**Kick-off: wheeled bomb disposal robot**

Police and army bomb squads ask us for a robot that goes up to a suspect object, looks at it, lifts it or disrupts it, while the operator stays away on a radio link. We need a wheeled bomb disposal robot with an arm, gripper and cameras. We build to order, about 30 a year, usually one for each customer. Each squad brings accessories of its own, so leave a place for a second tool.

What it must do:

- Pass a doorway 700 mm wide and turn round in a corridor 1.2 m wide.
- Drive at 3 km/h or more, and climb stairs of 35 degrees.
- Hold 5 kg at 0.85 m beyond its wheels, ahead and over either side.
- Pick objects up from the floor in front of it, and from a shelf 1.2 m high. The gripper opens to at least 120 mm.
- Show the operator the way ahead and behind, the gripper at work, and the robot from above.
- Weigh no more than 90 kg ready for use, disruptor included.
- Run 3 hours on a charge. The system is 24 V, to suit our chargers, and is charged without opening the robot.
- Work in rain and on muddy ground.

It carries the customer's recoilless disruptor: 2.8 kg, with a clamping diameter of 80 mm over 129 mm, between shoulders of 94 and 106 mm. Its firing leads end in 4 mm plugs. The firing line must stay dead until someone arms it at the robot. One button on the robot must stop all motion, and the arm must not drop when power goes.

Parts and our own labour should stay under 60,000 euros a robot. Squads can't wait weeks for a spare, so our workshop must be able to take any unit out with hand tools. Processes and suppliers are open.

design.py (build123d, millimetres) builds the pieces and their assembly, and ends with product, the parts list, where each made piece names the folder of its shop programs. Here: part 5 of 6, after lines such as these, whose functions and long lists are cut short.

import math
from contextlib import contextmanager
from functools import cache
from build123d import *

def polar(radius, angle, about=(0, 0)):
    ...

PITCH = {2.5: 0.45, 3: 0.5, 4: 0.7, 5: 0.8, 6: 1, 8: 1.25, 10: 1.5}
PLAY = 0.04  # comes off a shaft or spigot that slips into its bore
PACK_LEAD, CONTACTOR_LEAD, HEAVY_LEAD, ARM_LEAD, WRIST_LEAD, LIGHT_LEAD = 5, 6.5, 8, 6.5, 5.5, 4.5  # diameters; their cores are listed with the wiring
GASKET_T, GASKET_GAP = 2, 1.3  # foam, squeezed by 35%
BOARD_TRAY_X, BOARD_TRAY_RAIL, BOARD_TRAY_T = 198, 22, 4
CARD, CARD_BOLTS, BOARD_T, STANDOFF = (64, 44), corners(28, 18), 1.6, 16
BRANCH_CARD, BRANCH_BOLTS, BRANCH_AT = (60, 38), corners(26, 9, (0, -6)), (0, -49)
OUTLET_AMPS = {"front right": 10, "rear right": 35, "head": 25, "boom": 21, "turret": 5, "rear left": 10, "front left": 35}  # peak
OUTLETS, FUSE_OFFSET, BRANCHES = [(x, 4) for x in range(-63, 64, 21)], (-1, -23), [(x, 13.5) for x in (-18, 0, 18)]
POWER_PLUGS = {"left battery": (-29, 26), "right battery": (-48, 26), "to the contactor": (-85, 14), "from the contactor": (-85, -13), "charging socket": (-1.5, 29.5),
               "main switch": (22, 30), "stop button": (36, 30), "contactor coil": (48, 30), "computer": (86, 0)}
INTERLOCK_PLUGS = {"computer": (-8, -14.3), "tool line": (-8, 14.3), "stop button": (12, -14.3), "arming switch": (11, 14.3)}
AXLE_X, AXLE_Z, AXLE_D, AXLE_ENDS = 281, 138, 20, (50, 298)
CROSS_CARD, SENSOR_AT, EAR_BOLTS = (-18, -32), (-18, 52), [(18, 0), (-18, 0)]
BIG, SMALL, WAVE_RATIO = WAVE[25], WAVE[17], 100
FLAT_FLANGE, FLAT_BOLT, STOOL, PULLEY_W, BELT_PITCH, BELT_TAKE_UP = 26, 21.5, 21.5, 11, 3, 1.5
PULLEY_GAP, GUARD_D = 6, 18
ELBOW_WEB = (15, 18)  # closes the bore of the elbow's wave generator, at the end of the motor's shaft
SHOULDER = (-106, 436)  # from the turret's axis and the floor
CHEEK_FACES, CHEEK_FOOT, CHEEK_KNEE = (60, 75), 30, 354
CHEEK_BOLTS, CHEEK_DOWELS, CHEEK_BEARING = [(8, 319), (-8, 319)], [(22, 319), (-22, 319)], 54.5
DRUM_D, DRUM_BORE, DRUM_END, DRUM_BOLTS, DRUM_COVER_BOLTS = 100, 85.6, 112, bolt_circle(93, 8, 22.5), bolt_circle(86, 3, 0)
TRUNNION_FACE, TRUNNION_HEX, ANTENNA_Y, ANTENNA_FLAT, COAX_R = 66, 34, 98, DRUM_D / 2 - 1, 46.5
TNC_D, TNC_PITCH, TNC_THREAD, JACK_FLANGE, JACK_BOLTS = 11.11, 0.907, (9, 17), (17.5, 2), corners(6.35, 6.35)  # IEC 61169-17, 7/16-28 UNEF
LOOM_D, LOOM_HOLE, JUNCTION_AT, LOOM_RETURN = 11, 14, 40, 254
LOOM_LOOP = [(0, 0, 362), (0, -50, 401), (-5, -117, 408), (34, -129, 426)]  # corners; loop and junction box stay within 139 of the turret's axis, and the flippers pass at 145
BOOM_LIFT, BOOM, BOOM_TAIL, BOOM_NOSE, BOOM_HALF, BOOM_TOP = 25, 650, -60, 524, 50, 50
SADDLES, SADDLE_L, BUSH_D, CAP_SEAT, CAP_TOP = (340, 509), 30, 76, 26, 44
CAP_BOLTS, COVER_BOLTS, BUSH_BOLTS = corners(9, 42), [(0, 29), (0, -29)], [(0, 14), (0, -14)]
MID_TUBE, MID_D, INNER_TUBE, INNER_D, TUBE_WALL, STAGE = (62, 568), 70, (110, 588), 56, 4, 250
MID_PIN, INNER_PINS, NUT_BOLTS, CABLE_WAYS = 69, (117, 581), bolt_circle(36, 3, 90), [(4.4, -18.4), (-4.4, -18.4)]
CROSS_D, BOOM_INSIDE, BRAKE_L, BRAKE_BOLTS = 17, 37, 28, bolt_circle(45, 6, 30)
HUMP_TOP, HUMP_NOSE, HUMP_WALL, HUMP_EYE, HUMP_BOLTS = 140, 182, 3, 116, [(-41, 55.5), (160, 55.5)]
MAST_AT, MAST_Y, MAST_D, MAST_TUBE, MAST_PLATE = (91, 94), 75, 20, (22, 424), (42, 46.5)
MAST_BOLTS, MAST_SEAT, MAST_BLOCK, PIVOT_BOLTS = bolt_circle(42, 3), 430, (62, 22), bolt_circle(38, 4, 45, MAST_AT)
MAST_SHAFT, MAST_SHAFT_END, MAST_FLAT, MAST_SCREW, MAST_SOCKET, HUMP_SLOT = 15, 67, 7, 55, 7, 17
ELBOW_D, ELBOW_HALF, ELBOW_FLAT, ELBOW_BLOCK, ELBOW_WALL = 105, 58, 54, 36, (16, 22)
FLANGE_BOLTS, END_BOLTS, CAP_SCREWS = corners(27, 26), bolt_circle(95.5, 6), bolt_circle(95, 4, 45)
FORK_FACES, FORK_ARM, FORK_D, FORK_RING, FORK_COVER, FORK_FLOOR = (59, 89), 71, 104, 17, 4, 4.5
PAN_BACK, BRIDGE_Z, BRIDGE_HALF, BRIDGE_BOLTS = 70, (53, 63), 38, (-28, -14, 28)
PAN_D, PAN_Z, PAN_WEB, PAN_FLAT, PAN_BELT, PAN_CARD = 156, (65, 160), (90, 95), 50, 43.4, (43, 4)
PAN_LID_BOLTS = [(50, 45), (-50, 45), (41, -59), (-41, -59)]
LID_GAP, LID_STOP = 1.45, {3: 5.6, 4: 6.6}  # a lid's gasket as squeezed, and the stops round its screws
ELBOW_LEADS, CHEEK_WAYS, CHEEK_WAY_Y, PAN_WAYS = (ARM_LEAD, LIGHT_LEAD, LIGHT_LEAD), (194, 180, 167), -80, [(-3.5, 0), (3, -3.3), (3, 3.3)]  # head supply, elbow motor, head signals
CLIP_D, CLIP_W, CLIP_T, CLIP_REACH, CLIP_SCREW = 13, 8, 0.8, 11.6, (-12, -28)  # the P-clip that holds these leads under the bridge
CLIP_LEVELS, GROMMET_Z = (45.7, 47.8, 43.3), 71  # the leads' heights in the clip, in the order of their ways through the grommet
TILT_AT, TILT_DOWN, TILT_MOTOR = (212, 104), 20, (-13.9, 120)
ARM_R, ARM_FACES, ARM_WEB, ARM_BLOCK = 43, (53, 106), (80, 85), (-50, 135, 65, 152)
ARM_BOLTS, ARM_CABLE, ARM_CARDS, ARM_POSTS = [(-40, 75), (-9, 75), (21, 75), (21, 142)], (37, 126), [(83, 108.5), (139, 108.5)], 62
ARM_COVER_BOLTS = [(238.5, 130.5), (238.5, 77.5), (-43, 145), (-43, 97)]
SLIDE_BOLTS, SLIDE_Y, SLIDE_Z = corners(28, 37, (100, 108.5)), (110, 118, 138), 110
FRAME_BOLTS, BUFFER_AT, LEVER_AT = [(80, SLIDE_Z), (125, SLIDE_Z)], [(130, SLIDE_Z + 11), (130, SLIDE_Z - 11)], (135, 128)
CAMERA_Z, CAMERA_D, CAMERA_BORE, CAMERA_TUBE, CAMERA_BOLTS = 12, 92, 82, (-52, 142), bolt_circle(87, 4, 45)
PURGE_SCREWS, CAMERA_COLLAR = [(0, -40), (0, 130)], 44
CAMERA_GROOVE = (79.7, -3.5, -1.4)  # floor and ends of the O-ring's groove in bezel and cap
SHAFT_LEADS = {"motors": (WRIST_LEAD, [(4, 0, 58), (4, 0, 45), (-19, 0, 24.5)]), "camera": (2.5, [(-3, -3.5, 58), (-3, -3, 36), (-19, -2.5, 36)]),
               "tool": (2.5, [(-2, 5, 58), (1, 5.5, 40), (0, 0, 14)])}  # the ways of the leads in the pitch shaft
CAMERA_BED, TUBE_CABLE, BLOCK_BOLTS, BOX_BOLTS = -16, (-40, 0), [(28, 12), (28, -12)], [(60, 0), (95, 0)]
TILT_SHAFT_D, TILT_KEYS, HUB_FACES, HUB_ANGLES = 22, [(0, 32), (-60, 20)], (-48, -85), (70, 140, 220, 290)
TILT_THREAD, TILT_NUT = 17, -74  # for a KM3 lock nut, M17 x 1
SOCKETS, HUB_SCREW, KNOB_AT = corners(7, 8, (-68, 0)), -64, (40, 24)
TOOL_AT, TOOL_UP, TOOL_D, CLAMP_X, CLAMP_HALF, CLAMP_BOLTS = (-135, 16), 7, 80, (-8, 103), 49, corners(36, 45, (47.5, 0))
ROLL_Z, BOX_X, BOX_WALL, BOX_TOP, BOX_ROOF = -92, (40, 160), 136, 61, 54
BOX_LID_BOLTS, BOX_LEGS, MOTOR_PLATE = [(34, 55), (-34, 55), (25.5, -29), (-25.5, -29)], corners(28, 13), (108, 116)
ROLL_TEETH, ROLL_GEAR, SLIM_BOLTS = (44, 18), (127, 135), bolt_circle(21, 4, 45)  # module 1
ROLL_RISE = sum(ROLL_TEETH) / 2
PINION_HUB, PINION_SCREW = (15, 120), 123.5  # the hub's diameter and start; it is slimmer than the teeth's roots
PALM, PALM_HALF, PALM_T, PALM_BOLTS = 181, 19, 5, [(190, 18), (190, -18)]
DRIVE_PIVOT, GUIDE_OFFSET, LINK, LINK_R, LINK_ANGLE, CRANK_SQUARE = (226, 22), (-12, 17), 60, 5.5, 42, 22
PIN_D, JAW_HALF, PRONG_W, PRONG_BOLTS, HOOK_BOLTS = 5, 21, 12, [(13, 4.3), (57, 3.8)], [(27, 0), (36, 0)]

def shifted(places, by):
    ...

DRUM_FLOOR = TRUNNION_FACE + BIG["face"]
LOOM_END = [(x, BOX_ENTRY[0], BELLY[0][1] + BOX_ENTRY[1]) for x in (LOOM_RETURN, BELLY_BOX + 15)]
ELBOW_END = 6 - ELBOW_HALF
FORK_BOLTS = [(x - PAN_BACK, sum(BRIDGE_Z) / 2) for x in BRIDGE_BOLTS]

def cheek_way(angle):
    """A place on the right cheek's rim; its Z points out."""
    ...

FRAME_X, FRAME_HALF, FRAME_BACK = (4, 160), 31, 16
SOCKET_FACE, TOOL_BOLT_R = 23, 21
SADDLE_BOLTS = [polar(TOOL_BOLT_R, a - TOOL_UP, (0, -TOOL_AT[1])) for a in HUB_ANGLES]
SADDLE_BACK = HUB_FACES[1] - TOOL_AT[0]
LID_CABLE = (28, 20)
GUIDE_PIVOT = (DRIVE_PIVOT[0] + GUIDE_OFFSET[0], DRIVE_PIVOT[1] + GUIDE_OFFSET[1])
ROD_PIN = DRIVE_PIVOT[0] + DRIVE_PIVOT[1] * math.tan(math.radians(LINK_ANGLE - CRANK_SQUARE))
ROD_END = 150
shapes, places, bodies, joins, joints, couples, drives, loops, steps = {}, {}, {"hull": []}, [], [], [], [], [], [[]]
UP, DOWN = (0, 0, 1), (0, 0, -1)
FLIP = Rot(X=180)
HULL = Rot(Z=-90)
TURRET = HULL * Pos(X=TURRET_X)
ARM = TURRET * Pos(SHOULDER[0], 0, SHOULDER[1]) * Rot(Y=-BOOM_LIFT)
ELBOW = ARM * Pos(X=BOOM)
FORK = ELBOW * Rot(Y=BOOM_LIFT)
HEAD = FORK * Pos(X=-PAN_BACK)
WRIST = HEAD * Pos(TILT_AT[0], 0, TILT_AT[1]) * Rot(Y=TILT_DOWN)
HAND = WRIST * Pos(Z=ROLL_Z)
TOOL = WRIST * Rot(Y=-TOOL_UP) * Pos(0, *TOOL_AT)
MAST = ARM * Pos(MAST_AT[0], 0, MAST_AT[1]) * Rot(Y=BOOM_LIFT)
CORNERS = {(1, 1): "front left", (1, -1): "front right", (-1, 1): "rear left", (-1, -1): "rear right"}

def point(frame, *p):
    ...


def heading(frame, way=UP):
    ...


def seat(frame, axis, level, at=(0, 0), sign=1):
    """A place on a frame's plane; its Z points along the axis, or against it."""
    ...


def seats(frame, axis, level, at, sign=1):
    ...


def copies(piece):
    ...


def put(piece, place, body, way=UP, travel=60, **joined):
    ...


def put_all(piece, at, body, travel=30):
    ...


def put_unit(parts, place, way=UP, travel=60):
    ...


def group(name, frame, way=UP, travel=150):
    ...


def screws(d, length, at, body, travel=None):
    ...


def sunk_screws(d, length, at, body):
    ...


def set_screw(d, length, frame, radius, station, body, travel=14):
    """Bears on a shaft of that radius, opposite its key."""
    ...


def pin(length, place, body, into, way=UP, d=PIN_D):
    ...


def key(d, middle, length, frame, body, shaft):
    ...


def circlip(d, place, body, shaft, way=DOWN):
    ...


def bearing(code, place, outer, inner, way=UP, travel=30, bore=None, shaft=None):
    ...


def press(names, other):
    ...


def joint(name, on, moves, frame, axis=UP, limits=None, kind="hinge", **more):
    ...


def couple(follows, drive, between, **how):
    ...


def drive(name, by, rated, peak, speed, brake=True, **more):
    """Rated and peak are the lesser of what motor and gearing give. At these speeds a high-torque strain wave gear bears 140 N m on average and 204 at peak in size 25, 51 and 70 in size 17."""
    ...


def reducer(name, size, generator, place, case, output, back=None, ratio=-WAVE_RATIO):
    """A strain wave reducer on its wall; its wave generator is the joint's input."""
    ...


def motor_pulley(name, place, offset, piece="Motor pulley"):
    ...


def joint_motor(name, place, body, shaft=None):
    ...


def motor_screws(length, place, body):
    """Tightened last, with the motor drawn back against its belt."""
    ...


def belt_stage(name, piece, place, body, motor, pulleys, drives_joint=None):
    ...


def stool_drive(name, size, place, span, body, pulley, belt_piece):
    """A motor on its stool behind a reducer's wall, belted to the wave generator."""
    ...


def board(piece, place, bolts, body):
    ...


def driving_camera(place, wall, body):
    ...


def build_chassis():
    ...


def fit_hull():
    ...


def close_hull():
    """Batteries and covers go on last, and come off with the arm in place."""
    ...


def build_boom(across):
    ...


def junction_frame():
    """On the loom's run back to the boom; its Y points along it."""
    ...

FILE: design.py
def build_shoulder():
    centre = TURRET * Pos(SHOULDER[0], 0, SHOULDER[1])
    sides = {side: seat(centre, "Y", 0, sign=side) * Rot(Z=90 + 90 * side) for side in (1, -1)}
    with group("boom", HULL):
        build_boom(sides[1])
    for (side, out), word in zip(sides.items(), ("Left", "Right")):
        inward = out * Pos(Z=DRUM_FLOOR) * (FLIP if side > 0 else Rot(Y=180))
        turning = seat(ARM, "Y", 0, sign=side)
        with group(f"{word.lower()} shoulder", out):
            put("Shoulder drum", out, "turret")
            reducer("shoulder", 25, "Shoulder wave generator", inward, "turret", "boom", DRUM_END - DRUM_FLOOR - 5.5)
            places["Large flexspline"][-1] = turning * Pos(Z=DRUM_FLOOR) * FLIP
            cheek = put(f"{word} turret cheek", TURRET, "turret", (0, -side, 0))
            screws(4, 25, seats(out, "Z", CHEEK_FACES[0], DRUM_BOLTS, -1), "turret")
            ring = bearing(6812, out * Pos(Z=CHEEK_BEARING), "turret", "boom", DOWN, bore=cheek)[1]
            trunnion = put("Trunnion", turning, "boom", DOWN, press=ring)
            bearing(6803, out * Pos(Z=BOOM_INSIDE + 1), "boom", "shoulder input", DOWN, bore=trunnion)
            screws(6, 16, seats(turning, "Z", TRUNNION_FACE - 7, BIG["out_bolts"], -1), "boom")
        screws(8, 20, seats(TURRET, "Y", side * (CHEEK_FACES[1] - 8), CHEEK_BOLTS, side), "turret")
        put("Drum cover", out * Pos(Z=DRUM_END), "turret")
        sunk_screws(3, 8, seats(out, "Z", DRUM_END + 3, DRUM_COVER_BOLTS), "turret")
        flat = centre * Rot(Z=90 - 90 * side) * Pos(0, ANTENNA_Y, ANTENNA_FLAT)
        put("Antenna jack", flat, "turret")
        screws(2.5, 6, seats(flat, "Z", JACK_FLANGE[1], JACK_BOLTS), "turret")
        put("Antenna", flat, "turret")
    put("Junction box", junction_frame(), "turret", (0, -1, 0))
    joint("shoulder", "turret", "boom", ARM, (0, -1, 0), (-28, 135), after={"turret": 90})  # lower, the belly would kink the loom at the turret cap; the last ten degrees back are free over the side
    put("Boom cover", ARM, "boom")
    screws(4, 12, seats(ARM, "Z", CAP_TOP + 5, [p for x in SADDLES for p in shifted(COVER_BOLTS, (x, 0))]), "boom")
    with group("hump cover", ARM):
        put("Hump cover", ARM, "boom")
        driving_camera(seat(ARM, "X", HUMP_NOSE, (0, HUMP_EYE)), HUMP_WALL, "boom")
    for side in (1, -1):
        screws(3, 10, seats(ARM, "Y", side * BOOM_HALF, HUMP_BOLTS, side), "boom")
    screws(3, 8, seats(ARM, "Y", BOOM_HALF + 1, PIVOT_BOLTS), "boom")


def build_mast():
    top = MAST * Pos(0, MAST_Y, MAST_SEAT)
    with group("mast", MAST, (0, 1, 0), 14):
        foot = put("Mast foot", MAST, "mast")
        tube = put("Mast tube", MAST * Pos(Y=MAST_Y), "mast", travel=70, glue=foot)
        put("Mast flange", top, "mast", glue=tube)
        camera = put_unit([("Mast camera base", "mast"), ("Mast camera head", "mast camera")], top)
        sunk_screws(3, 16, seats(top, "Z", -9, MAST_BOLTS, -1), "mast")
    set_screw(4, 5, seat(MAST, "Y", 0), MAST_FLAT, MAST_SCREW, "mast")
    joint("mast", "boom", "mast", MAST, (0, 1, 0), (-85, 65))
    joint("mast camera", "mast", "mast camera", top)
    drive("mast camera", camera, 0.2, 0.4, 60, False)  # the tilt inside its head is not listed


def build_head():
    with group("pan drive", HEAD):
        housing = put("Pan housing", HEAD, "head")
        put("Loom grommet", seat(HEAD, "Y", PAN_FLAT, ARM_CABLE), "head", press=housing)
        hung = HEAD * Pos(Z=PAN_WEB[0]) * Rot(Y=180)
        reducer("pan", 17, "Small wave generator", hung, "head", "fork")
        drive("pan", stool_drive("pan", 17, hung, PAN_BELT, "head", "Head pulley", "Pan belt"), 51, 70, 18)
        board("Driver board", HEAD * Pos(*PAN_CARD, PAN_WEB[1]) * Rot(Z=90), CARD_BOLTS, "head")
        board("Branch board", HEAD * Pos(*BRANCH_AT, PAN_WEB[1]), BRANCH_BOLTS, "head")
    with group("elbow bridge", HEAD, DOWN, 70):
        bridge = put("Elbow bridge", HEAD, "fork")
        guard = put("Cable guard", HEAD * Pos(Z=BRIDGE_Z[1]), "fork", press=bridge)
        put("Bridge grommet", HEAD * Pos(Z=GROMMET_Z), "fork", DOWN, 30, press=guard)
    sunk_screws(4, 20, seats(HEAD, "Z", BRIDGE_Z[0], SMALL["out_bolts"], -1), "fork")
    clip = seat(HEAD, "Z", BRIDGE_Z[0], CLIP_SCREW, -1)
    put("Cable clip", clip, "fork", travel=20)
    screws(3, 6, [clip * Pos(Z=2 * CLIP_T)], "fork")
    inward, across = seat(HEAD, "Y", ARM_WEB[0], TILT_AT, -1), seat(WRIST, "Y", 0)
    with group("head arm", HEAD, (0, 1, 0)):
        arm = put("Head arm", HEAD, "head")
        put("Loom grommet", seat(HEAD, "Y", PAN_FLAT + 1, ARM_CABLE, -1), "head", press=arm)
        for place in seats(HEAD, "Y", ARM_POSTS, ARM_CARDS):
            put("Driver board", place * Rot(Z=90), "head")
            screws(3, 6, seats(place * Rot(Z=90), "Z", BOARD_T, CARD_BOLTS), "head")
        reducer("wrist pitch", 17, "Small wave generator", inward, "head", "wrist")
        places["Small flexspline"][-1] = seat(WRIST, "Y", ARM_WEB[0], sign=-1)
        face = seat(HEAD, "Y", ARM_WEB[0], TILT_MOTOR) * Rot(Z=180)
        drive("wrist pitch", joint_motor("wrist pitch", face, "head"), 51, 70, 18)
        small = motor_pulley("wrist pitch", face, SMALL["wall"] + PULLEY_GAP)
        run = inward * Pos(Z=-SMALL["wall"] - PULLEY_GAP - PULLEY_W)
        large = put("Head pulley", run, "wrist pitch input", DOWN)
        set_screw(3, 3, run, SMALL["hub"] / 2, PULLEY_W / 2, "wrist pitch input")
        belt_stage("wrist pitch", "Pitch belt", run * Rot(Z=math.degrees(math.atan2(TILT_MOTOR[1] - TILT_AT[1], TILT_MOTOR[0] - TILT_AT[0]))), "head", face, (small, large))
        motor_screws(10, face, "head")
        with group("pitch shaft", across, DOWN, 70):
            shaft = put("Pitch shaft", across, "wrist")
            put("Cable guard", across * Pos(Z=ARM_FACES[0]), "wrist", press=shaft)
            for middle, length in TILT_KEYS:
                key(TILT_SHAFT_D, middle, length, across, "wrist", shaft)
        sunk_screws(4, 16, seats(across, "Z", -HUB_FACES[0], SMALL["out_bolts"], -1), "wrist")
    screws(5, 45, seats(HEAD, "Y", ARM_WEB[1], ARM_BOLTS), "head")
    put("Pan gasket", HEAD * Pos(Z=PAN_Z[1] - LID_GAP), "head", glue=housing)
    put("Pan lid", HEAD * Pos(Z=PAN_Z[1]), "head")
    sunk_screws(3, 10, seats(HEAD, "Z", PAN_Z[1] + 3, PAN_LID_BOLTS), "head")
    put("Arm gasket", seat(HEAD, "Y", ARM_FACES[1] - LID_GAP + GASKET_T, sign=-1), "head", DOWN, glue=arm)
    put("Arm cover", HEAD, "head", (0, 1, 0))
    sunk_screws(3, 10, seats(HEAD, "Y", SLIDE_Y[0], ARM_COVER_BOLTS), "head")
    put("Accessory plate", HEAD, "head", (0, 1, 0))
    sunk_screws(4, 20, seats(HEAD, "Y", SLIDE_Y[1], SLIDE_BOLTS), "head")
    put("Accessory frame", HEAD, "head", (0, 1, 0))
    sunk_screws(5, 10, seats(HEAD, "Y", SLIDE_Y[1] + 4, FRAME_BOLTS), "head")
    put_all("Buffer", seats(HEAD, "X", FRAME_BACK, BUFFER_AT), "head")
    put("Clamp lever", seat(HEAD, "Z", SLIDE_Z + FRAME_HALF, LEVER_AT) * Rot(Z=-50), "head")
    joint("pan", "fork", "head", HEAD * Pos(Z=BRIDGE_Z[1]), limits=(-130, 130))
    joint("wrist pitch", "head", "wrist", WRIST, (0, -1, 0), (TILT_DOWN - 90, TILT_DOWN + 90), after={"pan": -130})  # with the head straight, the gripper meets the elbow at -37


def build_elbow():
    with group("elbow drive", ELBOW, (1, 0, 0)):
        housing = put("Elbow housing", ELBOW, "inner tube")
        reducer("elbow", 25, "Elbow wave generator", seat(ELBOW, "Y", ELBOW_WALL[1]), "inner tube", "fork", ratio=WAVE_RATIO)
        places["Large flexspline"][-1] = seat(FORK, "Y", ELBOW_WALL[1])
        motor = joint_motor("elbow", seat(ELBOW, "Y", ELBOW_WALL[0]), "inner tube", "elbow input")
        motor_screws(8, seat(ELBOW, "Y", ELBOW_WALL[0]), "inner tube")
        screws(3, 8, [seat(ELBOW, "Y", ELBOW_WALL[1] + ELBOW_WEB[1])], "elbow input", 40)  # later reached through the left cheek
        drive("elbow", motor, 80, 120, 21)
        far = seat(ELBOW, "Y", ELBOW_END, sign=-1)
        plate = put("Elbow end plate", far, "inner tube")
        sunk_screws(3, 12, seats(far, "Z", 6, END_BOLTS), "inner tube")
        ring = bearing(6809, far * Pos(Z=8), "fork", "inner tube", shaft=plate)[0]
        flange = put("Tube flange", seat(ARM, "X", 0), "inner tube", DOWN)
        screws(5, 16, seats(ARM, "X", INNER_TUBE[1], FLANGE_BOLTS, -1), "inner tube")
    joins.append([flange, "Inner tube-1", "glue"])
    for side in (1, -1):
        pin(8, seat(ARM, "Y", side * (INNER_D / 2 - 8.5), (INNER_PINS[1], 0), side), "inner tube", "Inner tube-1")
    with group("left elbow cheek", FORK, (0, 1, 0), 60):
        cheek = put("Left elbow cheek", FORK, "fork")
        bearing(6816, seat(FORK, "Y", ELBOW_HALF - 10), "inner tube", "fork", DOWN, bore=housing, shaft=cheek)
    screws(6, 16, seats(FORK, "Y", FORK_FACES[0] + FORK_FLOOR, BIG["out_bolts"]), "fork")
    with group("head", HEAD):
        build_head()
    cheek = put("Right elbow cheek", FORK, "fork", (0, -1, 0), press=ring)
    for d, angle in zip(ELBOW_LEADS, CHEEK_WAYS):
        put("Supply grommet" if d == ARM_LEAD else "Signal grommet", FORK * cheek_way(angle), "fork", travel=15, press=cheek)
    for side in (1, -1):
        screws(5, 20, seats(FORK, "Y", side * FORK_ARM, FORK_BOLTS, side), "fork")
        cap = seat(FORK, "Y", side * FORK_FACES[1], sign=side)
        if side > 0:
            put("Elbow ring", cap, "fork")
            cap = cap * Pos(Z=FORK_RING)
        put("Elbow cover", cap, "fork")
        sunk_screws(3, 30 if side > 0 else 12, seats(cap, "Z", FORK_COVER, CAP_SCREWS), "fork")
    joint("elbow", "inner tube", "fork", FORK, (0, -1, 0), (-235, 35))


def build_finger(half, name):
    """One of the two parallel linkages; half is the hand's frame, or that turned over."""
    lifted = Rot(Y=-LINK_ANGLE)
    crank, guide = (half * Pos(x, 0, z) for x, z in (DRIVE_PIVOT, GUIDE_PIVOT))
    x, z = polar(LINK, LINK_ANGLE)
    jaw = crank * Pos(x, 0, z)
    with group(f"{name} finger", half, (1, 0, 1), 80):
        carrier = put("Jaw", jaw, f"{name} jaw")
        put("Drive link", crank * lifted, f"{name} drive link", (-1, 0, 0))
        with group(f"{name} guide link", guide * lifted, (-1, 0, 0), 80):
            put("Guide link", guide * lifted, f"{name} guide link")
            if name == "upper":
                put("Wire hook", guide * lifted * Pos(Z=LINK_R), "upper guide link")
                screws(3, 12, seats(guide * lifted, "Z", LINK_R + 4, HOOK_BOLTS), "upper guide link")
        for place in seats(jaw, "Y", -20, [(0, 0), GUIDE_OFFSET]):
            pin(40, place, f"{name} jaw", carrier)
        for side in (1, -1):
            put("Prong", jaw * Pos(Y=side * (JAW_HALF + PRONG_W / 2)), f"{name} jaw", (0, side, 0))
            sunk_screws(4, 20, seats(jaw, "Y", side * (JAW_HALF + PRONG_W), PRONG_BOLTS, side), f"{name} jaw")
    joint(f"{name} drive link", "hand", f"{name} drive link", crank, (0, -1, 0))
    joint(f"{name} guide link", "hand", f"{name} guide link", guide, (0, -1, 0))
    joint(f"{name} jaw", f"{name} drive link", f"{name} jaw", jaw, (0, -1, 0))
    loops.append({"between": [f"{name} guide link", f"{name} jaw"], "at": point(guide, x, 0, z), "axis": heading(half, (0, 1, 0))})
    along = polar(1, LINK_ANGLE - 90 - CRANK_SQUARE)
    loops.append({"between": [f"{name} drive link", "push rod"], "type": "slot", "at": point(half, ROD_PIN, 0, 0), "axis": heading(half, (0, 1, 0)), "along": heading(half, (along[0], 0, along[1]))})


def build_wrist():
    lens, roll, across = seat(WRIST, "X", 0, (0, CAMERA_Z)), seat(HAND, "X", 0), seat(WRIST, "Y", 0)
    front, rear = lens * Pos(Z=CAMERA_TUBE[1]), lens * Pos(Z=CAMERA_TUBE[0]) * FLIP
    sealed, groove = -HUB_FACES[0] - 0.6, Pos(Z=sum(CAMERA_GROOVE[1:]) / 2)
    put("Shaft potting", across, "wrist", "poured", glue="Pitch shaft-1")
    put("Shaft ring", across * Pos(Z=sealed), "wrist", DOWN, 140)
    with group("camera and gripper", across, DOWN, 160):
        put("Camera chassis", WRIST, "wrist")
        put("Zoom block", WRIST, "wrist")
        screws(3, 8, seats(WRIST, "Z", CAMERA_BED + 2, BLOCK_BOLTS), "wrist")
        tube = put("Camera tube", lens, "wrist", [(0, -3.7, 0), (0, 0, 200)])
        for turn in (90, -90):
            put("Camera collar", seat(WRIST, "X", 0) * Rot(Y=turn), "wrist", glue=tube)
        sunk_screws(3, 6, seats(lens, "Y", CAMERA_D / 2, PURGE_SCREWS), "wrist")
        put("Small grommet", seat(WRIST, "Z", CAMERA_Z - CAMERA_D / 2, TUBE_CABLE, -1), "wrist", press=tube)
        with group("bezel", front, travel=30):
            bezel = put("Camera bezel", front, "wrist")
            put("Camera ring", front * groove, "wrist", DOWN)
            put("Camera window", front * Pos(Z=4), "wrist", DOWN, glue=bezel)
            put("Lamp ring", front * Pos(Z=-3), "wrist", DOWN, glue=bezel)
        screws(2.5, 12, seats(front, "Z", 7, CAMERA_BOLTS), "wrist")
        box = put("Gripper box", HAND, "wrist", DOWN, glue=tube)  # bedded in sealant round its two screws
        screws(5, 20, seats(HAND, "Z", BOX_ROOF, BOX_BOLTS, -1), "wrist")
        for place in seats(HAND, "Z", -41, BOX_BOLTS, -1):
            put("Blanking plug", place, "wrist", press=box)
        rings = [bearing(3805, roll * Pos(Z=z), "wrist", "hand", way, 120, bore=box)[1] for z, way in ((BOX_WALL, DOWN), (BOX_X[1] - 10, UP))]
        spindle = put("Roll spindle", roll, "hand")
        press(rings, spindle)
        gear = put("Roll gear", roll, "hand", DOWN, 110)
        circlip(25, roll * Pos(Z=ROLL_GEAR[0]), "hand", spindle)
        upper = seat(HAND, "X", 0, (0, ROLL_RISE))
        with group("wrist motors", roll, DOWN):
            put("Wrist motor plate", HAND, "wrist")
            rolls = put_unit([("Roll motor", "wrist"), ("Roll motor shaft", "roll pinion")], upper * Pos(Z=MOTOR_PLATE[0]), DOWN)
            grips = put_unit([("Grip motor", "wrist"), ("Grip screw", "grip screw")], roll * Pos(Z=MOTOR_PLATE[0]), DOWN, 90)
            screws(3, 14, [place for axis in (upper, roll) for place in seats(axis, "Z", MOTOR_PLATE[1], SLIM_BOLTS)], "wrist")
            pinion = put("Roll pinion", upper, "roll pinion")
            set_screw(3, 3, upper, 4 - PLAY / 2, PINION_SCREW, "roll pinion")
        screws(4, 35, seats(HAND, "X", MOTOR_PLATE[0], BOX_LEGS, -1), "wrist", 120)
        put("Gripper gasket", roll * Pos(Z=BOX_X[0] + LID_GAP - GASKET_T), "wrist", DOWN, glue=box)
        lid = put("Gripper lid", roll * Pos(Z=BOX_X[0] - 2), "wrist", DOWN)
        put("Small grommet", seat(HAND, "X", BOX_X[0] - 2, LID_CABLE, -1), "wrist", press=lid)
        screws(3, 8, seats(HAND, "X", BOX_X[0] - 2, BOX_LID_BOLTS, -1), "wrist")
        rod = put("Push rod", roll, "push rod")
    with group("camera cap", rear, travel=15):
        put("Camera cap", rear, "wrist")
        put("Camera ring", rear * groove, "wrist", DOWN)
    screws(2.5, 16, seats(rear, "Z", 11, CAMERA_BOLTS), "wrist")
    plates = []
    for side in (1, -1):
        plates.append(put("Palm plate", seat(HAND, "Y", side * PALM_HALF, sign=side), "hand"))
        sunk_screws(4, 12, seats(HAND, "Y", side * (PALM_HALF + PALM_T), PALM_BOLTS, side), "hand")
    for half, name in ((HAND, "upper"), (HAND * FLIP, "lower")):
        build_finger(half, name)
        for place in seats(half, "Y", -25, (DRIVE_PIVOT, GUIDE_PIVOT)):
            press([pin(50, place, "hand", plates[0])], plates[1])
    pin(50, seat(HAND, "Y", -25, (ROD_PIN, 0)), "push rod", rod)
    put("Shaft ring", across * Pos(Z=-sealed), "wrist", DOWN)
    hub = put("Tool hub", across, "wrist", DOWN, 80)
    put("Lock nut", across * Pos(Z=TILT_NUT) * FLIP, "wrist")
    screws(4, 10, [seat(across, "Y", -26, (0, HUB_SCREW), -1)], "wrist")  # closes the hole by which the seat is oiled
    put("Socket plate", seat(WRIST, "X", SOCKET_FACE), "wrist")
    for y, z in SOCKETS:
        put("Red socket" if z > 0 else "Black socket", seat(WRIST, "X", SOCKET_FACE, (y, z)), "wrist", press=hub)
    put("Tool saddle", TOOL, "wrist", (0, -1, 0))
    screws(5, 12, seats(TOOL, "Y", SADDLE_BACK - 4.5, SADDLE_BOLTS, -1), "wrist")
    put("Saddle knob", seat(TOOL, "Z", CLAMP_HALF, KNOB_AT), "wrist")
    tool = put("Disruptor", seat(TOOL, "X", 0), "wrist", (-1, 0, 0))
    put("Tool strap", TOOL, "wrist", (0, -1, 0), clamp=tool)
    screws(4, 25, seats(TOOL, "Y", -16, CLAMP_BOLTS, -1), "wrist")
    joint("wrist roll", "wrist", "hand", roll * Pos(Z=BOX_X[1]))
    joint("roll pinion", "wrist", "roll pinion", upper * Pos(Z=ROLL_GEAR[0]))
    joint("grip", "hand", "push rod", roll * Pos(Z=PALM), limits=(-24.5, 9), kind="slide")
    joint("grip screw", "hand", "grip screw", roll * Pos(Z=ROD_END))
    couple("roll pinion", "wrist roll", (pinion, gear), ratio=-ROLL_TEETH[0] / ROLL_TEETH[1])
    couple("grip screw", "grip", (grips[1], rod), ratio=-360 / PITCH[8])
    drive("wrist roll", rolls, 10, 15, 60)
    drive("grip", grips, 1400, 2000, 8, **{"with": "wrist roll"})  # its brake is the self-locking screw


def in_tree_order(every, body="hull"):
    return [j for child in every if child["on"] == body for j in [child, *in_tree_order(every, child["moves"])]]


# ================================================================ wiring
BEND, TIGHT_BEND = 3.2, 3.05  # a cable's bend radius, in diameters


def cable(d, *legs, finish="black rubber", bend=BEND):
    """legs: a body, its frame and the corners of the cable's way on it. Each corner is rounded."""
    way = [(body, Vector(point(frame, *p))) for body, frame, *points in legs for p in points]
    runs = [(q - p).normalized() for (_, p), (_, q) in zip(way, way[1:])]
    through = [(*way[0], runs[0])]
    for (body, p), before, after in zip(way[1:], runs, runs[1:] + runs[-1:]):
        setback = bend * d * math.tan(math.radians(before.get_angle(after)) / 2)
        for place, run in ((p - before * setback, before), (p + after * setback, after)):
            if (place - through[-1][1]).length > 0.5:
                through.append((body, place, run))
    return {"d": d, "finish": finish, "through": [[body, [round(v, 3) for v in place], [round(v, 5) for v in run]] for body, place, run in through]}


def on_power(plug, z, pole=0):
    """A place in the hull over or under one of the power board's plugs."""
    x, y = {**POWER_PLUGS, **dict(zip(OUTLET_AMPS, OUTLETS))}[plug]
    return BOARD_TRAY_X - y, x + 3.6 * pole, z


def on_interlock(plug, z):
    (x, y), = shifted([INTERLOCK_PLUGS[plug]], SENSOR_AT)
    return -AXLE_X - x, -y, z


def through_cheek(k, radius):
    x, z = polar(radius, CHEEK_WAYS[k])
    return x, CHEEK_WAY_Y, z


def under_bridge(k, start):
    """Along the bridge's underside, clear of the telescope, through the clip and up through the grommet."""
    (x, y), z = PAN_WAYS[k], CLIP_LEVELS[k]
    return "fork", HEAD, (x, start, z), (x, y, z), (x, y, GROMMET_Z + 9)


def coil(start, radius):
    """Two turns in the inner tube."""
    return [(start + 8 * k, y * radius, z * radius) for k, (y, z) in enumerate([(1, -1), (1, 1), (-1, 1), (-1, -1)] * 2)]


def in_shaft(lead):
    return "wrist", seat(WRIST, "Y", 0), *SHAFT_LEADS[lead][1]


# Leads are threaded with their bare crimp contacts, which then click into the plug's housing. Neither the plugs nor the 200 mm to spare at the shell are drawn
WIRING = {
    "arm loom": cable(
        LOOM_D,
        ("hull", HULL, (-135, 0, 176), (-180, 0, 176), (-180, 0, 236)),
        ("turret", TURRET, (2, 0, 290), (0, 0, 322), *LOOM_LOOP),
        ("turret", junction_frame(), (0, 0, 0), (0, 23, 0)),
        ("boom", ARM, *LOOM_END), bend=TIGHT_BEND),
    "boom supply": cable(ARM_LEAD, ("hull", HULL, on_power("boom", 228), on_power("boom", 200), (133, -21, 157), (72, -18, 122), (-59, 18, 121), (-96, 18, 150), (-127, 3, 176), (-135, 2, 176))),
    "head supply in the hull": cable(ARM_LEAD, ("hull", HULL, on_power("head", 228), on_power("head", 198), (134, -32, 148), (71, -33, 112), (-60, -38, 120), (-94, -31, 156), (-127, -3, 176), (-135, -2, 176))),
    "boom camera line": cable(2, ("hull", HULL, (-64, 15, 162), (-70, 15, 162), (-104, 8, 173), (-135, 1, 180))),
    "mast camera line": cable(2, ("hull", HULL, (-64, 5, 162), (-70, 5, 162), (-110, 3, 168), (-135, 1, 172))),
    "zoom camera line": cable(2, ("hull", HULL, (-64, -5, 162), (-70, -5, 162), (-110, -3, 168), (-135, -1, 172))),
    "tool output": cable(3, ("hull", HULL, (-64, -15, 162), (-69, -15, 162), (-109, -22, 184), (-224, -35, 231), (-245, -37, 243), on_interlock("computer", 238), on_interlock("computer", 231.6))),
    "tool line": cable(2.5, ("hull", HULL, on_interlock("tool line", 231.6), on_interlock("tool line", 237), (-245, -62, 242), (-223, -50, 230), (-143, -15, 186), (-137, -7, 182), (-135, -1, 180))),
    "left battery, plus": cable(PACK_LEAD, ("hull", HULL, (105, 42.6, 252), (116, 42.6, 252), (156, -3, 269), on_power("left battery", 258, 1), on_power("left battery", 229.6, 1)), finish="red rubber"),
    "left battery, minus": cable(PACK_LEAD, ("hull", HULL, (105, 35.4, 252), (114, 35.4, 252), (155, -11, 270), on_power("left battery", 259, -1), on_power("left battery", 229.6, -1))),
    "right battery, plus": cable(PACK_LEAD, ("hull", HULL, (105, -35.4, 252), (113, -35.4, 252), (156, -42, 266), on_power("right battery", 258, 1), on_power("right battery", 229.6, 1)), finish="red rubber"),
    "right battery, minus": cable(PACK_LEAD, ("hull", HULL, (105, -42.6, 252), (113, -42.6, 252), (157, -49, 266), on_power("right battery", 259, -1), on_power("right battery", 229.6, -1))),
    "charging socket": cable(LIGHT_LEAD, ("hull", HULL, (-329, 28, 192), (-317, 28, 192), (-248, 51, 188), (-202, 51, 188), (-118, 68, 191), (-77, 80, 193), (97, 82, 215), (145, 26, 267), on_power("charging socket", 259), on_power("charging socket", 229.6))),
    "to the contactor": cable(CONTACTOR_LEAD, ("hull", HULL, on_power("to the contactor", 229.6), on_power("to the contactor", 272), (272, -38, 271), (272, -38, 249)), finish="red rubber"),
    "from the contactor": cable(CONTACTOR_LEAD, ("hull", HULL, on_power("from the contactor", 229.6), on_power("from the contactor", 249), (227, -50, 273), (254, -38, 268), (254, -38, 249)), finish="red rubber"),
    "contactor coil": cable(3, ("hull", HULL, on_power("contactor coil", 229.6), on_power("contactor coil", 240), (252, -27, 265), (263, -50, 253), (263, -50, 244))),
    "front left servo drive": cable(HEAVY_LEAD, ("hull", HULL, on_power("front left", 228), on_power("front left", 201), (130, 63, 183), (99, 78, 166), (58, 90, 155), (50, 106, 152))),
    "rear left servo drive": cable(5.5, ("hull", HULL, on_power("rear left", 228), on_power("rear left", 207), (129, 60, 193), (108, 83, 173), (82, 89, 147), (-32, 86, 151), (-38, 106, 152))),
    "front left flipper motor": cable(5, ("hull", HULL, (123, 86, 182), (111, 86, 182), (92, 94, 151), (67, 87, 119), (62, 106, 118))),
    "rear left flipper motor": cable(5, ("hull", HULL, (-123, 86, 182), (-115, 86, 182), (-62, 90, 152), (-62, 106, 152))),
    "left travel motor": cable(HEAVY_LEAD, ("hull", HULL, (96, 8, 116), (96, 8, 83), (45, 29, 83), (45, 86, 83), (45, 102, 122))),
    "front right servo drive": cable(5.5, ("hull", HULL, on_power("front right", 228), on_power("front right", 208), (123, -67, 188), (100, -88, 167), (65, -92, 160), (62, -106, 152))),
    "rear right servo drive": cable(HEAVY_LEAD, ("hull", HULL, on_power("rear right", 228), on_power("rear right", 201), (132, -61, 185), (94, -84, 161), (-35, -78, 156), (-38, -106, 152))),
    "front right flipper motor": cable(5, ("hull", HULL, (123, -86, 182), (113, -86, 182), (95, -95, 149), (67, -86, 119), (62, -106, 118))),
    "rear right flipper motor": cable(5, ("hull", HULL, (-123, -86, 182), (-115, -86, 182), (-62, -90, 152), (-62, -106, 152))),
    "right travel motor": cable(HEAVY_LEAD, ("hull", HULL, (-96, -8, 116), (-96, -8, 83), (-45, -29, 83), (-45, -86, 83), (-45, -102, 122))),
    "turret board supply": cable(LIGHT_LEAD, ("hull", HULL, on_power("turret", 228), on_power("turret", 202), (139, 34, 159), (78, 36, 125), (-68, 34, 124), (-160, 26, 178), (-229, 0, 229), (-259, 4, 253), (-279.7, 17, 247), (-279.7, 17, 231.6))),
    "computer supply": cable(4, ("hull", HULL, on_power("computer", 229.6), on_power("computer", 252), (172, 60, 243), (143, 36, 212), (96, 9, 164), (70, 0, 162), (64, 0, 162))),
    "turret motor": cable(LIGHT_LEAD, ("hull", HULL, (-96, 0, 203.5), (-96, 0, 188), (-133, 19, 178), (-222, 45, 220), (-237, 43, 255), (-246.3, 18.7, 251), (-246.3, 18.7, 231.6))),
    "tilt sensor": cable(3, ("hull", HULL, (263, 44, 223), (263, 33, 223), (166, 32, 215), (102, 19, 170), (72, 15, 162), (64, 15, 162))),
    "nose camera": cable(3, ("hull", HULL, (331, 0, 218), (331, 0, 229), (239, -7, 227), (166, -13, 215), (101, -26, 170), (72, -30, 162), (64, -30, 162))),
    "nose disc": cable(2.5, ("hull", HULL, (292.8, 0, 263.6), (284, 0, 251), (236, -24, 226), (166, -33, 215), (104, -19, 167), (72, -15, 162), (64, -15, 162))),
    "microphone": cable(2.5, ("hull", HULL, (337, 48, 195), (259, 52, 187), (216, 52, 187), (179, 46, 180), (105, 33, 166), (72, 30, 162), (64, 30, 162))),
    "tail camera": cable(3, ("hull", HULL, (-331, 0, 218), (-331, 0, 229), (-252, -16, 227), (-122, -38, 182), (-72, -35, 162), (-64, -35, 162))),
    "loudspeaker": cable(2.5, ("hull", HULL, (-165, 89.1, 260), (-165, 66, 252), (-102, 38, 183), (-70, 35, 162), (-64, 35, 162))),
    "main switch": cable(3, ("hull", HULL, (-329, 50, 196), (-250, 50, 194), (-211, 50, 194), (-83, 39, 222), (-67, 39, 222))),
    "main switch's second pole": cable(3, ("hull", HULL, (-329, 54, 196), (-250, 58, 193), (-200, 58, 193), (-79, 82, 206), (94, 82, 229), (143, 45, 267), on_power("main switch", 260), on_power("main switch", 229.6))),
    "battery enable link": cable(2, ("hull", HULL, (-67, 20, 240), (-73.6, 20, 240), (-73.6, -20, 240), (-67, -20, 240))),

    "stop button": cable(3, ("hull", HULL, (-329, -30, 190), (-321, -30, 190), (-284, -52, 188), (-199, -52, 188), (-82, -81, 198), (99, -80, 206), (139, -11, 244), (155, 19, 272), on_power("stop button", 263), on_power("stop button", 229.6))),
    "stop button's second contact": cable(3, ("hull", HULL, (-329, -34, 192), (-321, -34, 192), (-289, -37, 243), on_interlock("stop button", 239), on_interlock("stop button", 231.6))),
    "arming switch": cable(3, ("hull", HULL, (-329, -55, 196), (-316, -55, 196), (-289, -50, 242), on_interlock("arming switch", 241), on_interlock("arming switch", 231.6))),
    "left antenna": cable(
        2.5,
        ("hull", HULL, (-64, 25, 162), (-69, 25, 162), (-116, 26, 184), (-178, 11, 203), (-188.7, 1.5, 220), (-188.7, 1.5, 236)),
        ("turret", TURRET, (-6.7, 1.5, 333.5), (-34, 1.5, 333.5), (-39, 58, 330), (-35, 58, 380), (-48, 57, 435), (-67, 57, 487), (-106, 56, 482.5), (-106, 92.5, 482.5))),
    "right antenna": cable(
        2.5,
        ("hull", HULL, (-64, -25, 162), (-69, -25, 162), (-114, -27, 183), (-178, -11, 204), (-188.7, -1.5, 221), (-188.7, -1.5, 236)),
        ("turret", TURRET, (-6.7, -1.5, 333.5), (-33, -1.5, 333.5), (-43, -58, 330), (-38, -58, 384), (-48, -55, 436), (-67, -53, 483), (-106, -55, 482.5), (-106, -92.5, 482.5))),
    "head supply": cable(
        ARM_LEAD,
        ("boom", ARM, (66, 8, -74.5), (66, 8, -52), (108, 27, -35), (229, 38, -39), (225, -8, -42)),
        ("middle tube", ARM, (65, 23, -53.5), (36, 23, -53.5), (36, *CABLE_WAYS[0]), (130, *CABLE_WAYS[0]), (335, *CABLE_WAYS[0]), (388, -14, -17), *coil(404, 20)),
        ("inner tube", ARM, *coil(468, 20), (552, 6, -11), (609, -9, -5), (641, -50, -4)),
        ("fork", FORK, through_cheek(0, 14), through_cheek(0, 69), (-80, -54, 1)),
        under_bridge(0, -55),
        ("head", HEAD, (*PAN_WAYS[0], 108), (*PAN_WAYS[0], 138), (-9.3, -58, 144), (-9.3, -58, 112.6)), bend=TIGHT_BEND),
    "head signals": cable(
        LIGHT_LEAD,
        ("boom", ARM, (60, -10, -74.5), (60, -10, -45), (226, -32, -39), (223, -4.4, -54)),
        ("middle tube", ARM, (40, -4.4, -54), (40, *CABLE_WAYS[1]), (140, *CABLE_WAYS[1]), (344, -18, -8), (396, -17, -5), *coil(404, -17.6)[1:]),
        ("inner tube", ARM, *coil(468, -17.6), (559, 1, 12), (609, -16, 4), (639, -60, 5)),
        ("fork", FORK, through_cheek(2, 21), through_cheek(2, 100), (-105, -54, 36)),
        under_bridge(1, -52),
        ("head", HEAD, (*PAN_WAYS[1], 108), (*PAN_WAYS[1], 141), (8, -57, 153), (8, -57, 135))),
    "camera line's plug": cable(2, ("head", HEAD, (8, -56, 135), (8, -56, 132), (7.8, -53.2, 125), (7.8, -53.2, 112.6))),
    "tool line's plug": cable(2.5, ("head", HEAD, (8, -58, 135), (8, -58, 132), (8, -61.7, 124), (8, -61.7, 112.6))),
    "elbow motor": cable(
        LIGHT_LEAD,
        ("inner tube", ELBOW, (18, -19, 0), (18, -32, 0)),
        ("fork", FORK, through_cheek(1, 2), through_cheek(1, 71), (-89, -51, 9)),
        under_bridge(2, -45),
        ("head", HEAD, (*PAN_WAYS[2], 108), (*PAN_WAYS[2], 132), (59.7, -9.3, 132), (59.7, -9.3, 112.6))),
    "boom servo drive": cable(ARM_LEAD, ("boom", ARM, (68, -14, -74.5), (68, -14, -54), (71, -39, -19), (81, -39, 22), (105, -17, 61), (118, -12, 67.5), (133, -12, 67.5))),
    "shoulder motor": cable(5.5, ("boom", ARM, (-23, -40.5, 71.5), (-23, -40.5, 45), (34, 15, 74), (121, -3, 67.5), (133, -3, 67.5))),
    "shoulder brake": cable(3.5, ("boom", ARM, (0, -24, 21), (0, -24, 40), (20, 15, 70), (55, 15, 65), (110, 5, 60), (125, 4, 67.5), (133, 4, 67.5))),
    "boom driver board": cable(4, ("boom", ARM, (133, 12, 67.5), (117, 12, 67.5), (117, 20, 93), (162.7, 15, 92), (162.7, 15, 78.6))),
    "telescope motor": cable(LIGHT_LEAD, ("boom", ARM, (81, -20, 97.5), (104, -20, 97.5), (129.3, 13.3, 91), (129.3, 13.3, 78.6))),
    "mast motor": cable(3, ("boom", ARM, (104, 7.5, 94), (115, 7.5, 94), (162.7, -13.3, 100), (162.7, -13.3, 78.6))),
    "boom camera": cable(3, ("boom", ARM, (58, 2, -74.5), (58, 2, -55), (60, -34, -19), (69, -43, 20), (138, -14, 104), (159, 0, 116), (164, 0, 116))),
    "mast camera": cable(
        3,
        ("boom", ARM, (68, 15, -74.5), (68, 15, -55), (72, 38, -12), (77, 36, 24), (92, -8, 76), (91, -5, 94), (91, 6, 94)),
        ("mast", MAST, (0, 60, 0), (0, MAST_Y, 0), (0, MAST_Y, MAST_SEAT - 1))),
    "pan motor": cable(LIGHT_LEAD, ("head", HEAD, (-28.4, 0, 155), (-20, 0, 155), (6, 10, 151), (26.3, 17.3, 137), (26.3, 17.3, 112.6))),
    "pan board": cable(4, ("head", HEAD, (18, -35.5, 112.6), (18, -35.5, 137), (59.7, 19, 140), (59.7, 19, 112.6))),
    "pitch board": cable(4, ("head", HEAD, (-18, -35.5, 112.6), (-18, -35.5, 125), (26, -5, 127), (33, 28, 122), (43, 80, 121), (99.7, 80, 93.5), (99.7, 63.6, 93.5))),
    "gripper board": cable(4, ("head", HEAD, (0, -35.5, 112.6), (0, -35.5, 130), (28, 9, 137), (34, 39, 131), (48, 78, 128), (155.7, 79, 93.5), (155.7, 63.6, 93.5))),
    "wrist pitch motor": cable(LIGHT_LEAD, ("head", HEAD, (5, 45, 120), (5, 28, 120), (28, 27, 127), (43, 61, 125), (53, 81, 110), (66.3, 76, 95.2), (66.3, 63.6, 95.2))),
    "roll and grip motors": cable(
        WRIST_LEAD,
        ("head", HEAD, (168, 104.8, 112), (184, 104, 104), (217, 107, 103), (216, 80, 103)),
        in_shaft("motors"),
        ("wrist", WRIST, (-36, 8, -6), (-40, 0, -23), (-40, 0, -51), (-9, 29, -58), (34, 41, -108), (-8, 44, -120), (-23, 41, -76), (1, 28, -72), (53, 28, -72), (64, 14, -64)), bend=TIGHT_BEND),
    "roll motor's plug": cable(4, ("head", HEAD, (122.3, 63.6, 95.2), (122.3, 84, 95.2), (156, 104.8, 111), (168, 104.8, 111))),
    "grip motor's plug": cable(4, ("head", HEAD, (155.7, 63.6, 121.8), (155.7, 75, 121.8), (154, 104.8, 113), (168, 104.8, 113))),
    "zoom camera": cable(
        2.5,
        ("head", HEAD, (19, -53.2, 112.6), (19, -53.2, 119), (32, -25, 126), (42, 35, 129), (29, 76, 126), (168, 99, 110), (207, 107, 108), (213, 83, 108)),
        in_shaft("camera"),
        ("wrist", WRIST, (-24, 30, 8), (-17, 20, 20), (24, 10, 28), (34, 10, 28))),
    "tool sockets": cable(
        2.5,
        ("head", HEAD, (17, -61.7, 112.6), (17, -61.7, 120), (45, -19, 127), (40, 37, 124), (29, 78, 123), (163, 106, 101), (208, 106, 99), (212, 85, 100)),
        in_shaft("tool"),
        ("wrist", WRIST, (0, -76, 0))),
    "red socket 1": cable(1.2, ("wrist", WRIST, (-0.5, -76, 0.6), (-0.5, -84, 0.6), (15.5, -84, 6.7), (15.5, -65, 6.7), (17, -61, 8)), finish="red rubber"),
    "red socket 2": cable(1.2, ("wrist", WRIST, (0.5, -76, 0.6), (0.5, -84, 0.6), (15.5, -84, 9.3), (15.5, -79, 9.3), (17, -75, 8)), finish="red rubber"),
    "black socket 1": cable(1.2, ("wrist", WRIST, (-0.5, -76, -0.6), (-0.5, -84, -0.6), (15.5, -84, -6.7), (15.5, -65, -6.7), (17, -61, -8))),
    "black socket 2": cable(1.2, ("wrist", WRIST, (0.5, -76, -0.6), (0.5, -84, -0.6), (15.5, -84, -9.3), (15.5, -79, -9.3), (17, -75, -8))),
    "ring lamp": cable(2, ("wrist", WRIST, (102, 20, 32), (120, 20, 32), (139, 22, 34))),
    "grip motor": cable(3, ("wrist", HAND, (72, 11.5, 28), (72, 12, 15), (72, 12, 11), (72, 11.5, 3))),
    "lanyard of the clamp lever": cable(2, ("head", HEAD, (161, 97, 166), (159, 99, 179), (148, 108, 184), (130, 124, 181), (114, 133, 168), (108, 130, 141)), finish="red plastic"),
}

if __name__ == "__main__":
    wheels = build_chassis()
    fit_hull()
    build_shoulder()
    build_mast()
    build_elbow()
    build_wrist()
    close_hull()
    assembly = Compound(children=[
        *copies("Sleeve seal"),  # Sleeve seal
        *copies("Turret seal"),  # Turret seal
        *copies("Boom wiper"),  # Boom wiper
        *copies("Collar wiper"),  # Collar wiper
        *copies("Shaft ring"),  # Shaft ring
        *copies("Camera ring"),  # Camera ring
        *copies("Standoff"),  # Standoff
        *copies("Lock nut"),  # Lock nut
        *copies("Thin nut"),  # Thin nut
        *copies("Large reducer case"),  # Large reducer case
        *copies("Large flexspline"),  # Large flexspline
        *copies("Turret wave generator"),  # Turret wave generator
        *copies("Shoulder wave generator"),  # Shoulder wave generator
        *copies("Elbow wave generator"),  # Elbow wave generator
        *copies("Small reducer case"),  # Small reducer case
        *copies("Small flexspline"),  # Small flexspline
        *copies("Small wave generator"),  # Small wave generator
        *copies("Joint motor"),  # Joint motor
        *copies("Joint motor shaft"),  # Joint motor shaft
        *copies("Shoulder motor"),  # Shoulder motor
        *copies("Shoulder motor shaft"),  # Shoulder motor shaft
        *copies("Mast motor"),  # Mast motor
        *copies("Mast motor shaft"),  # Mast motor shaft
        *copies("Motor pulley"),  # Motor pulley
        *copies("Lift pulley"),  # Lift pulley
        *copies("Screw pulley"),  # Screw pulley
        *copies("Head pulley"),  # Head pulley
        *copies("Turret pulley"),  # Turret pulley
        *copies("Shoulder pulley"),  # Shoulder pulley
        *copies("Turret belt"),  # Turret belt
        *copies("Shoulder belt"),  # Shoulder belt
        *copies("Telescope belt"),  # Telescope belt
        *copies("Pan belt"),  # Pan belt
        *copies("Pitch belt"),  # Pitch belt
        *copies("Motor stool"),  # Motor stool
        *copies("Driver board"),  # Driver board
        *copies("Power board"),  # Power board
        *copies("Branch board"),  # Branch board
        *copies("Interlock board"),  # Interlock board
        *copies("Servo drive"),  # Servo drive
        *copies("Computer"),  # Computer
        *copies("Contactor"),  # Contactor
        *copies("Battery"),  # Battery
        *copies("Driving camera"),  # Driving camera
        *copies("Camera nut"),  # Camera nut
        *copies("Microphone"),  # Microphone
        *copies("Stop button"),  # Stop button
        *copies("Main switch"),  # Main switch
        *copies("Arming switch"),  # Arming switch
        *copies("Charging socket"),  # Charging socket
        *copies("Tilt sensor"),  # Tilt sensor
        *copies("Button nut"),  # Button nut
        *copies("Small grommet"),  # Small grommet
        *copies("Signal grommet"),  # Signal grommet
        *copies("Supply grommet"),  # Supply grommet
        *copies("Bridge grommet"),  # Bridge grommet
        *copies("Cable clip"),  # Cable clip
        *copies("Large grommet"),  # Large grommet
        *copies("Loom grommet"),  # Loom grommet
        *copies("Nose disc"),  # Nose disc
        *copies("Loudspeaker"),  # Loudspeaker
        *copies("Antenna"),  # Antenna
        *copies("Antenna jack"),  # Antenna jack
        *copies("Left side plate"),  # Left side plate
        *copies("Right side plate"),  # Right side plate
        *copies("Belly pan"),  # Belly pan
        *copies("Upper shell"),  # Upper shell
        *copies("Tail cover"),  # Tail cover
        *copies("Left tail strip"),  # Left tail strip
        *copies("Right tail strip"),  # Right tail strip
        *copies("Hull gasket"),  # Hull gasket
        *copies("Ear gasket"),  # Ear gasket
        *copies("Stud sleeve"),  # Stud sleeve
        *copies("Side stud"),  # Side stud
        *copies("Bulkhead"),  # Bulkhead
        *copies("Middle bulkhead"),  # Middle bulkhead
        *copies("Cross plate"),  # Cross plate
        *copies("Battery tray"),  # Battery tray
        *copies("Battery strap"),  # Battery strap
        *copies("Strap pad"),  # Strap pad
        *copies("Board tray"),  # Board tray
        *copies("Travel motor"),  # Travel motor
        *copies("Travel motor shaft"),  # Travel motor shaft
        *copies("Motor hanger"),  # Motor hanger
        *copies("Motor shim"),  # Motor shim
        *copies("Sprocket"),  # Sprocket
        *copies("Chain"),  # Chain
        *copies("Chain shoe"),  # Chain shoe
        *copies("Notched chain guard"),  # Notched chain guard
        *copies("Plain chain guard"),  # Plain chain guard
        *copies("Axle cartridge"),  # Axle cartridge
        *copies("Flipper sleeve"),  # Flipper sleeve
        *copies("Axle"),  # Axle
        *copies("Worm wheel"),  # Worm wheel
        *copies("Worm"),  # Worm
        *copies("Worm housing"),  # Worm housing
        *copies("Worm cover"),  # Worm cover
        *copies("Flipper motor"),  # Flipper motor
        *copies("Flipper motor shaft"),  # Flipper motor shaft
        *copies("Inner flipper plate"),  # Inner flipper plate
        *copies("Outer flipper plate"),  # Outer flipper plate
        *copies("Track guide"),  # Track guide
        *copies("Track pulley"),  # Track pulley
        *copies("Idler"),  # Idler
        *copies("Tip axle"),  # Tip axle
        *copies("Tip washer"),  # Tip washer
        *copies("Track"),  # Track
        *copies("Track cord"),  # Track cord
        *copies("Slide strip"),  # Slide strip
        *copies("Tyre"),  # Tyre
        *copies("Valve"),  # Valve
        *copies("Rim half"),  # Rim half
        *copies("Wheel hub"),  # Wheel hub
        *copies("Wheel washer"),  # Wheel washer
        *copies("Wheel bolt"),  # Wheel bolt
        *copies("Turret base"),  # Turret base
        *copies("Slew clamp"),  # Slew clamp
        *copies("Turret hub"),  # Turret hub
        *copies("Turret plate"),  # Turret plate
        *copies("Turret cap"),  # Turret cap
        *copies("Left turret cheek"),  # Left turret cheek
        *copies("Right turret cheek"),  # Right turret cheek
        *copies("Shoulder drum"),  # Shoulder drum
        *copies("Drum cover"),  # Drum cover
        *copies("Trunnion"),  # Trunnion
        *copies("Cross shaft"),  # Cross shaft
        *copies("Shoulder brake"),  # Shoulder brake
        *copies("Brake hub"),  # Brake hub
        *copies("Junction box"),  # Junction box
        *copies("Boom housing"),  # Boom housing
        *copies("Boom stud"),  # Boom stud
        *copies("Mast block"),  # Mast block
        *copies("Connector box"),  # Connector box
        *copies("Boom bush"),  # Boom bush
        *copies("Nose bush"),  # Nose bush
        *copies("Bush cap"),  # Bush cap
        *copies("Boom key"),  # Boom key
        *copies("Boom scraper"),  # Boom scraper
        *copies("Collar scraper"),  # Collar scraper
        *copies("Middle tube"),  # Middle tube
        *copies("Inner tube"),  # Inner tube
        *copies("Tube collar"),  # Tube collar
        *copies("Tube bush"),  # Tube bush
        *copies("Middle plug"),  # Middle plug
        *copies("Inner piston"),  # Inner piston
        *copies("Tube flange"),  # Tube flange
        *copies("Lead screw"),  # Lead screw
        *copies("First nut"),  # First nut
        *copies("Hollow screw"),  # Hollow screw
        *copies("Second nut"),  # Second nut
        *copies("Screw bulkhead"),  # Screw bulkhead
        *copies("Bearing retainer"),  # Bearing retainer
        *copies("Screw spacer"),  # Screw spacer
        *copies("Shoulder bracket"),  # Shoulder bracket
        *copies("Mast bracket"),  # Mast bracket
        *copies("Hump cover"),  # Hump cover
        *copies("Boom cover"),  # Boom cover
        *copies("Boom gasket"),  # Boom gasket
        *copies("Mast foot"),  # Mast foot
        *copies("Mast tube"),  # Mast tube
        *copies("Mast flange"),  # Mast flange
        *copies("Mast camera base"),  # Mast camera base
        *copies("Mast camera head"),  # Mast camera head
        *copies("Elbow housing"),  # Elbow housing
        *copies("Elbow end plate"),  # Elbow end plate
        *copies("Left elbow cheek"),  # Left elbow cheek
        *copies("Right elbow cheek"),  # Right elbow cheek
        *copies("Elbow ring"),  # Elbow ring
        *copies("Elbow cover"),  # Elbow cover
        *copies("Elbow bridge"),  # Elbow bridge
        *copies("Cable guard"),  # Cable guard
        *copies("Pan housing"),  # Pan housing
        *copies("Pan gasket"),  # Pan gasket
        *copies("Pan lid"),  # Pan lid
        *copies("Head arm"),  # Head arm
        *copies("Arm cover"),  # Arm cover
        *copies("Arm gasket"),  # Arm gasket
        *copies("Accessory plate"),  # Accessory plate
        *copies("Accessory frame"),  # Accessory frame
        *copies("Buffer"),  # Buffer
        *copies("Clamp lever"),  # Clamp lever
        *copies("Pitch shaft"),  # Pitch shaft
        *copies("Shaft potting"),  # Shaft potting
        *copies("Camera tube"),  # Camera tube
        *copies("Camera collar"),  # Camera collar
        *copies("Camera chassis"),  # Camera chassis
        *copies("Zoom block"),  # Zoom block
        *copies("Camera bezel"),  # Camera bezel
        *copies("Camera window"),  # Camera window
        *copies("Lamp ring"),  # Lamp ring
        *copies("Camera cap"),  # Camera cap
        *copies("Tool hub"),  # Tool hub
        *copies("Socket plate"),  # Socket plate
        *copies("Red socket"),  # Red socket
        *copies("Black socket"),  # Black socket
        *copies("Tool saddle"),  # Tool saddle
        *copies("Saddle knob"),  # Saddle knob
        *copies("Tool strap"),  # Tool strap
        *copies("Disruptor"),  # Disruptor
        *copies("Gripper box"),  # Gripper box
        *copies("Blanking plug"),  # Blanking plug
        *copies("Gripper lid"),  # Gripper lid
        *copies("Gripper gasket"),  # Gripper gasket
        *copies("Wrist motor plate"),  # Wrist motor plate
        *copies("Roll motor"),  # Roll motor
        *copies("Roll motor shaft"),  # Roll motor shaft
        *copies("Grip motor"),  # Grip motor
        *copies("Grip screw"),  # Grip screw
        *copies("Roll gear"),  # Roll gear
        *copies("Roll pinion"),  # Roll pinion
        *copies("Roll spindle"),  # Roll spindle
        *copies("Push rod"),  # Push rod
        *copies("Palm plate"),  # Palm plate
        *copies("Drive link"),  # Drive link
        *copies("Guide link"),  # Guide link
        *copies("Jaw"),  # Jaw
        *copies("Prong"),  # Prong
        *copies("Wire hook"),  # Wire hook
        *copies("Bearing 30.8 inner ring"),  # Bearing 30.8 inner ring
        *copies("Bearing 30.8 outer ring"),  # Bearing 30.8 outer ring
        *copies("Bearing 3804 inner ring"),  # Bearing 3804 inner ring
        *copies("Bearing 3804 outer ring"),  # Bearing 3804 outer ring
        *copies("Bearing 3805 inner ring"),  # Bearing 3805 inner ring
        *copies("Bearing 3805 outer ring"),  # Bearing 3805 outer ring
        *copies("Bearing 6802 inner ring"),  # Bearing 6802 inner ring
        *copies("Bearing 6802 outer ring"),  # Bearing 6802 outer ring
        *copies("Bearing 6803 inner ring"),  # Bearing 6803 inner ring
        *copies("Bearing 6803 outer ring"),  # Bearing 6803 outer ring
        *copies("Bearing 6804 inner ring"),  # Bearing 6804 inner ring
        *copies("Bearing 6804 outer ring"),  # Bearing 6804 outer ring
        *copies("Bearing 6808 inner ring"),  # Bearing 6808 inner ring
        *copies("Bearing 6808 outer ring"),  # Bearing 6808 outer ring
        *copies("Bearing 6809 inner ring"),  # Bearing 6809 inner ring
        *copies("Bearing 6809 outer ring"),  # Bearing 6809 outer ring
        *copies("Bearing 6812 inner ring"),  # Bearing 6812 inner ring
        *copies("Bearing 6812 outer ring"),  # Bearing 6812 outer ring
        *copies("Bearing 6816 inner ring"),  # Bearing 6816 inner ring
        *copies("Bearing 6816 outer ring"),  # Bearing 6816 outer ring
        *copies("Bearing 7202 inner ring"),  # Bearing 7202 inner ring
        *copies("Bearing 7202 outer ring"),  # Bearing 7202 outer ring
        *copies("Bearing RB7013 inner ring"),  # Bearing RB7013 inner ring
        *copies("Bearing RB7013 outer ring"),  # Bearing RB7013 outer ring
        *copies("Circlip 20"),  # Circlip 20
        *copies("Circlip 25"),  # Circlip 25
        *copies("Circlip 45"),  # Circlip 45
        *copies("Countersunk screw M3x10"),  # Countersunk screw M3x10
        *copies("Countersunk screw M3x12"),  # Countersunk screw M3x12
        *copies("Countersunk screw M3x16"),  # Countersunk screw M3x16
        *copies("Countersunk screw M3x20"),  # Countersunk screw M3x20
        *copies("Countersunk screw M3x30"),  # Countersunk screw M3x30
        *copies("Countersunk screw M3x6"),  # Countersunk screw M3x6
        *copies("Countersunk screw M3x8"),  # Countersunk screw M3x8
        *copies("Countersunk screw M4x12"),  # Countersunk screw M4x12
        *copies("Countersunk screw M4x16"),  # Countersunk screw M4x16
        *copies("Countersunk screw M4x20"),  # Countersunk screw M4x20
        *copies("Countersunk screw M5x10"),  # Countersunk screw M5x10
        *copies("Countersunk screw M6x16"),  # Countersunk screw M6x16
        *copies("Key 2x8"),  # Key 2x8
        *copies("Key 4x10"),  # Key 4x10
        *copies("Key 5x12"),  # Key 5x12
        *copies("Key 6x20"),  # Key 6x20
        *copies("Key 6x32"),  # Key 6x32
        *copies("Pin 10x24"),  # Pin 10x24
        *copies("Pin 5x40"),  # Pin 5x40
        *copies("Pin 5x50"),  # Pin 5x50
        *copies("Pin 5x8"),  # Pin 5x8
        *copies("Screw M2.5x12"),  # Screw M2.5x12
        *copies("Screw M2.5x16"),  # Screw M2.5x16
        *copies("Screw M2.5x6"),  # Screw M2.5x6
        *copies("Screw M3x10"),  # Screw M3x10
        *copies("Screw M3x12"),  # Screw M3x12
        *copies("Screw M3x14"),  # Screw M3x14
        *copies("Screw M3x30"),  # Screw M3x30
        *copies("Screw M3x6"),  # Screw M3x6
        *copies("Screw M3x8"),  # Screw M3x8
        *copies("Screw M4x10"),  # Screw M4x10
        *copies("Screw M4x12"),  # Screw M4x12
        *copies("Screw M4x14"),  # Screw M4x14
        *copies("Screw M4x16"),  # Screw M4x16
        *copies("Screw M4x20"),  # Screw M4x20
        *copies("Screw M4x25"),  # Screw M4x25
        *copies("Screw M4x35"),  # Screw M4x35
        *copies("Screw M5x12"),  # Screw M5x12
        *copies("Screw M5x16"),  # Screw M5x16
        *copies("Screw M5x20"),  # Screw M5x20
        *copies("Screw M5x45"),  # Screw M5x45
        *copies("Screw M5x55"),  # Screw M5x55
        *copies("Screw M6x14"),  # Screw M6x14
        *copies("Screw M6x16"),  # Screw M6x16
        *copies("Screw M6x25"),  # Screw M6x25
        *copies("Screw M6x30"),  # Screw M6x30
        *copies("Screw M8x20"),  # Screw M8x20
        *copies("Set screw M3x3"),  # Set screw M3x3
        *copies("Set screw M3x6"),  # Set screw M3x6
        *copies("Set screw M4x5"),  # Set screw M4x5
        *copies("Set screw M4x6"),  # Set screw M4x6
    ])

    FLIPPERS = [f"{name} flipper" for name in CORNERS.values()]
    product = {
        "name": "Wheeled bomb disposal robot with four flippers and a telescopic arm",
        "yearly": 30,
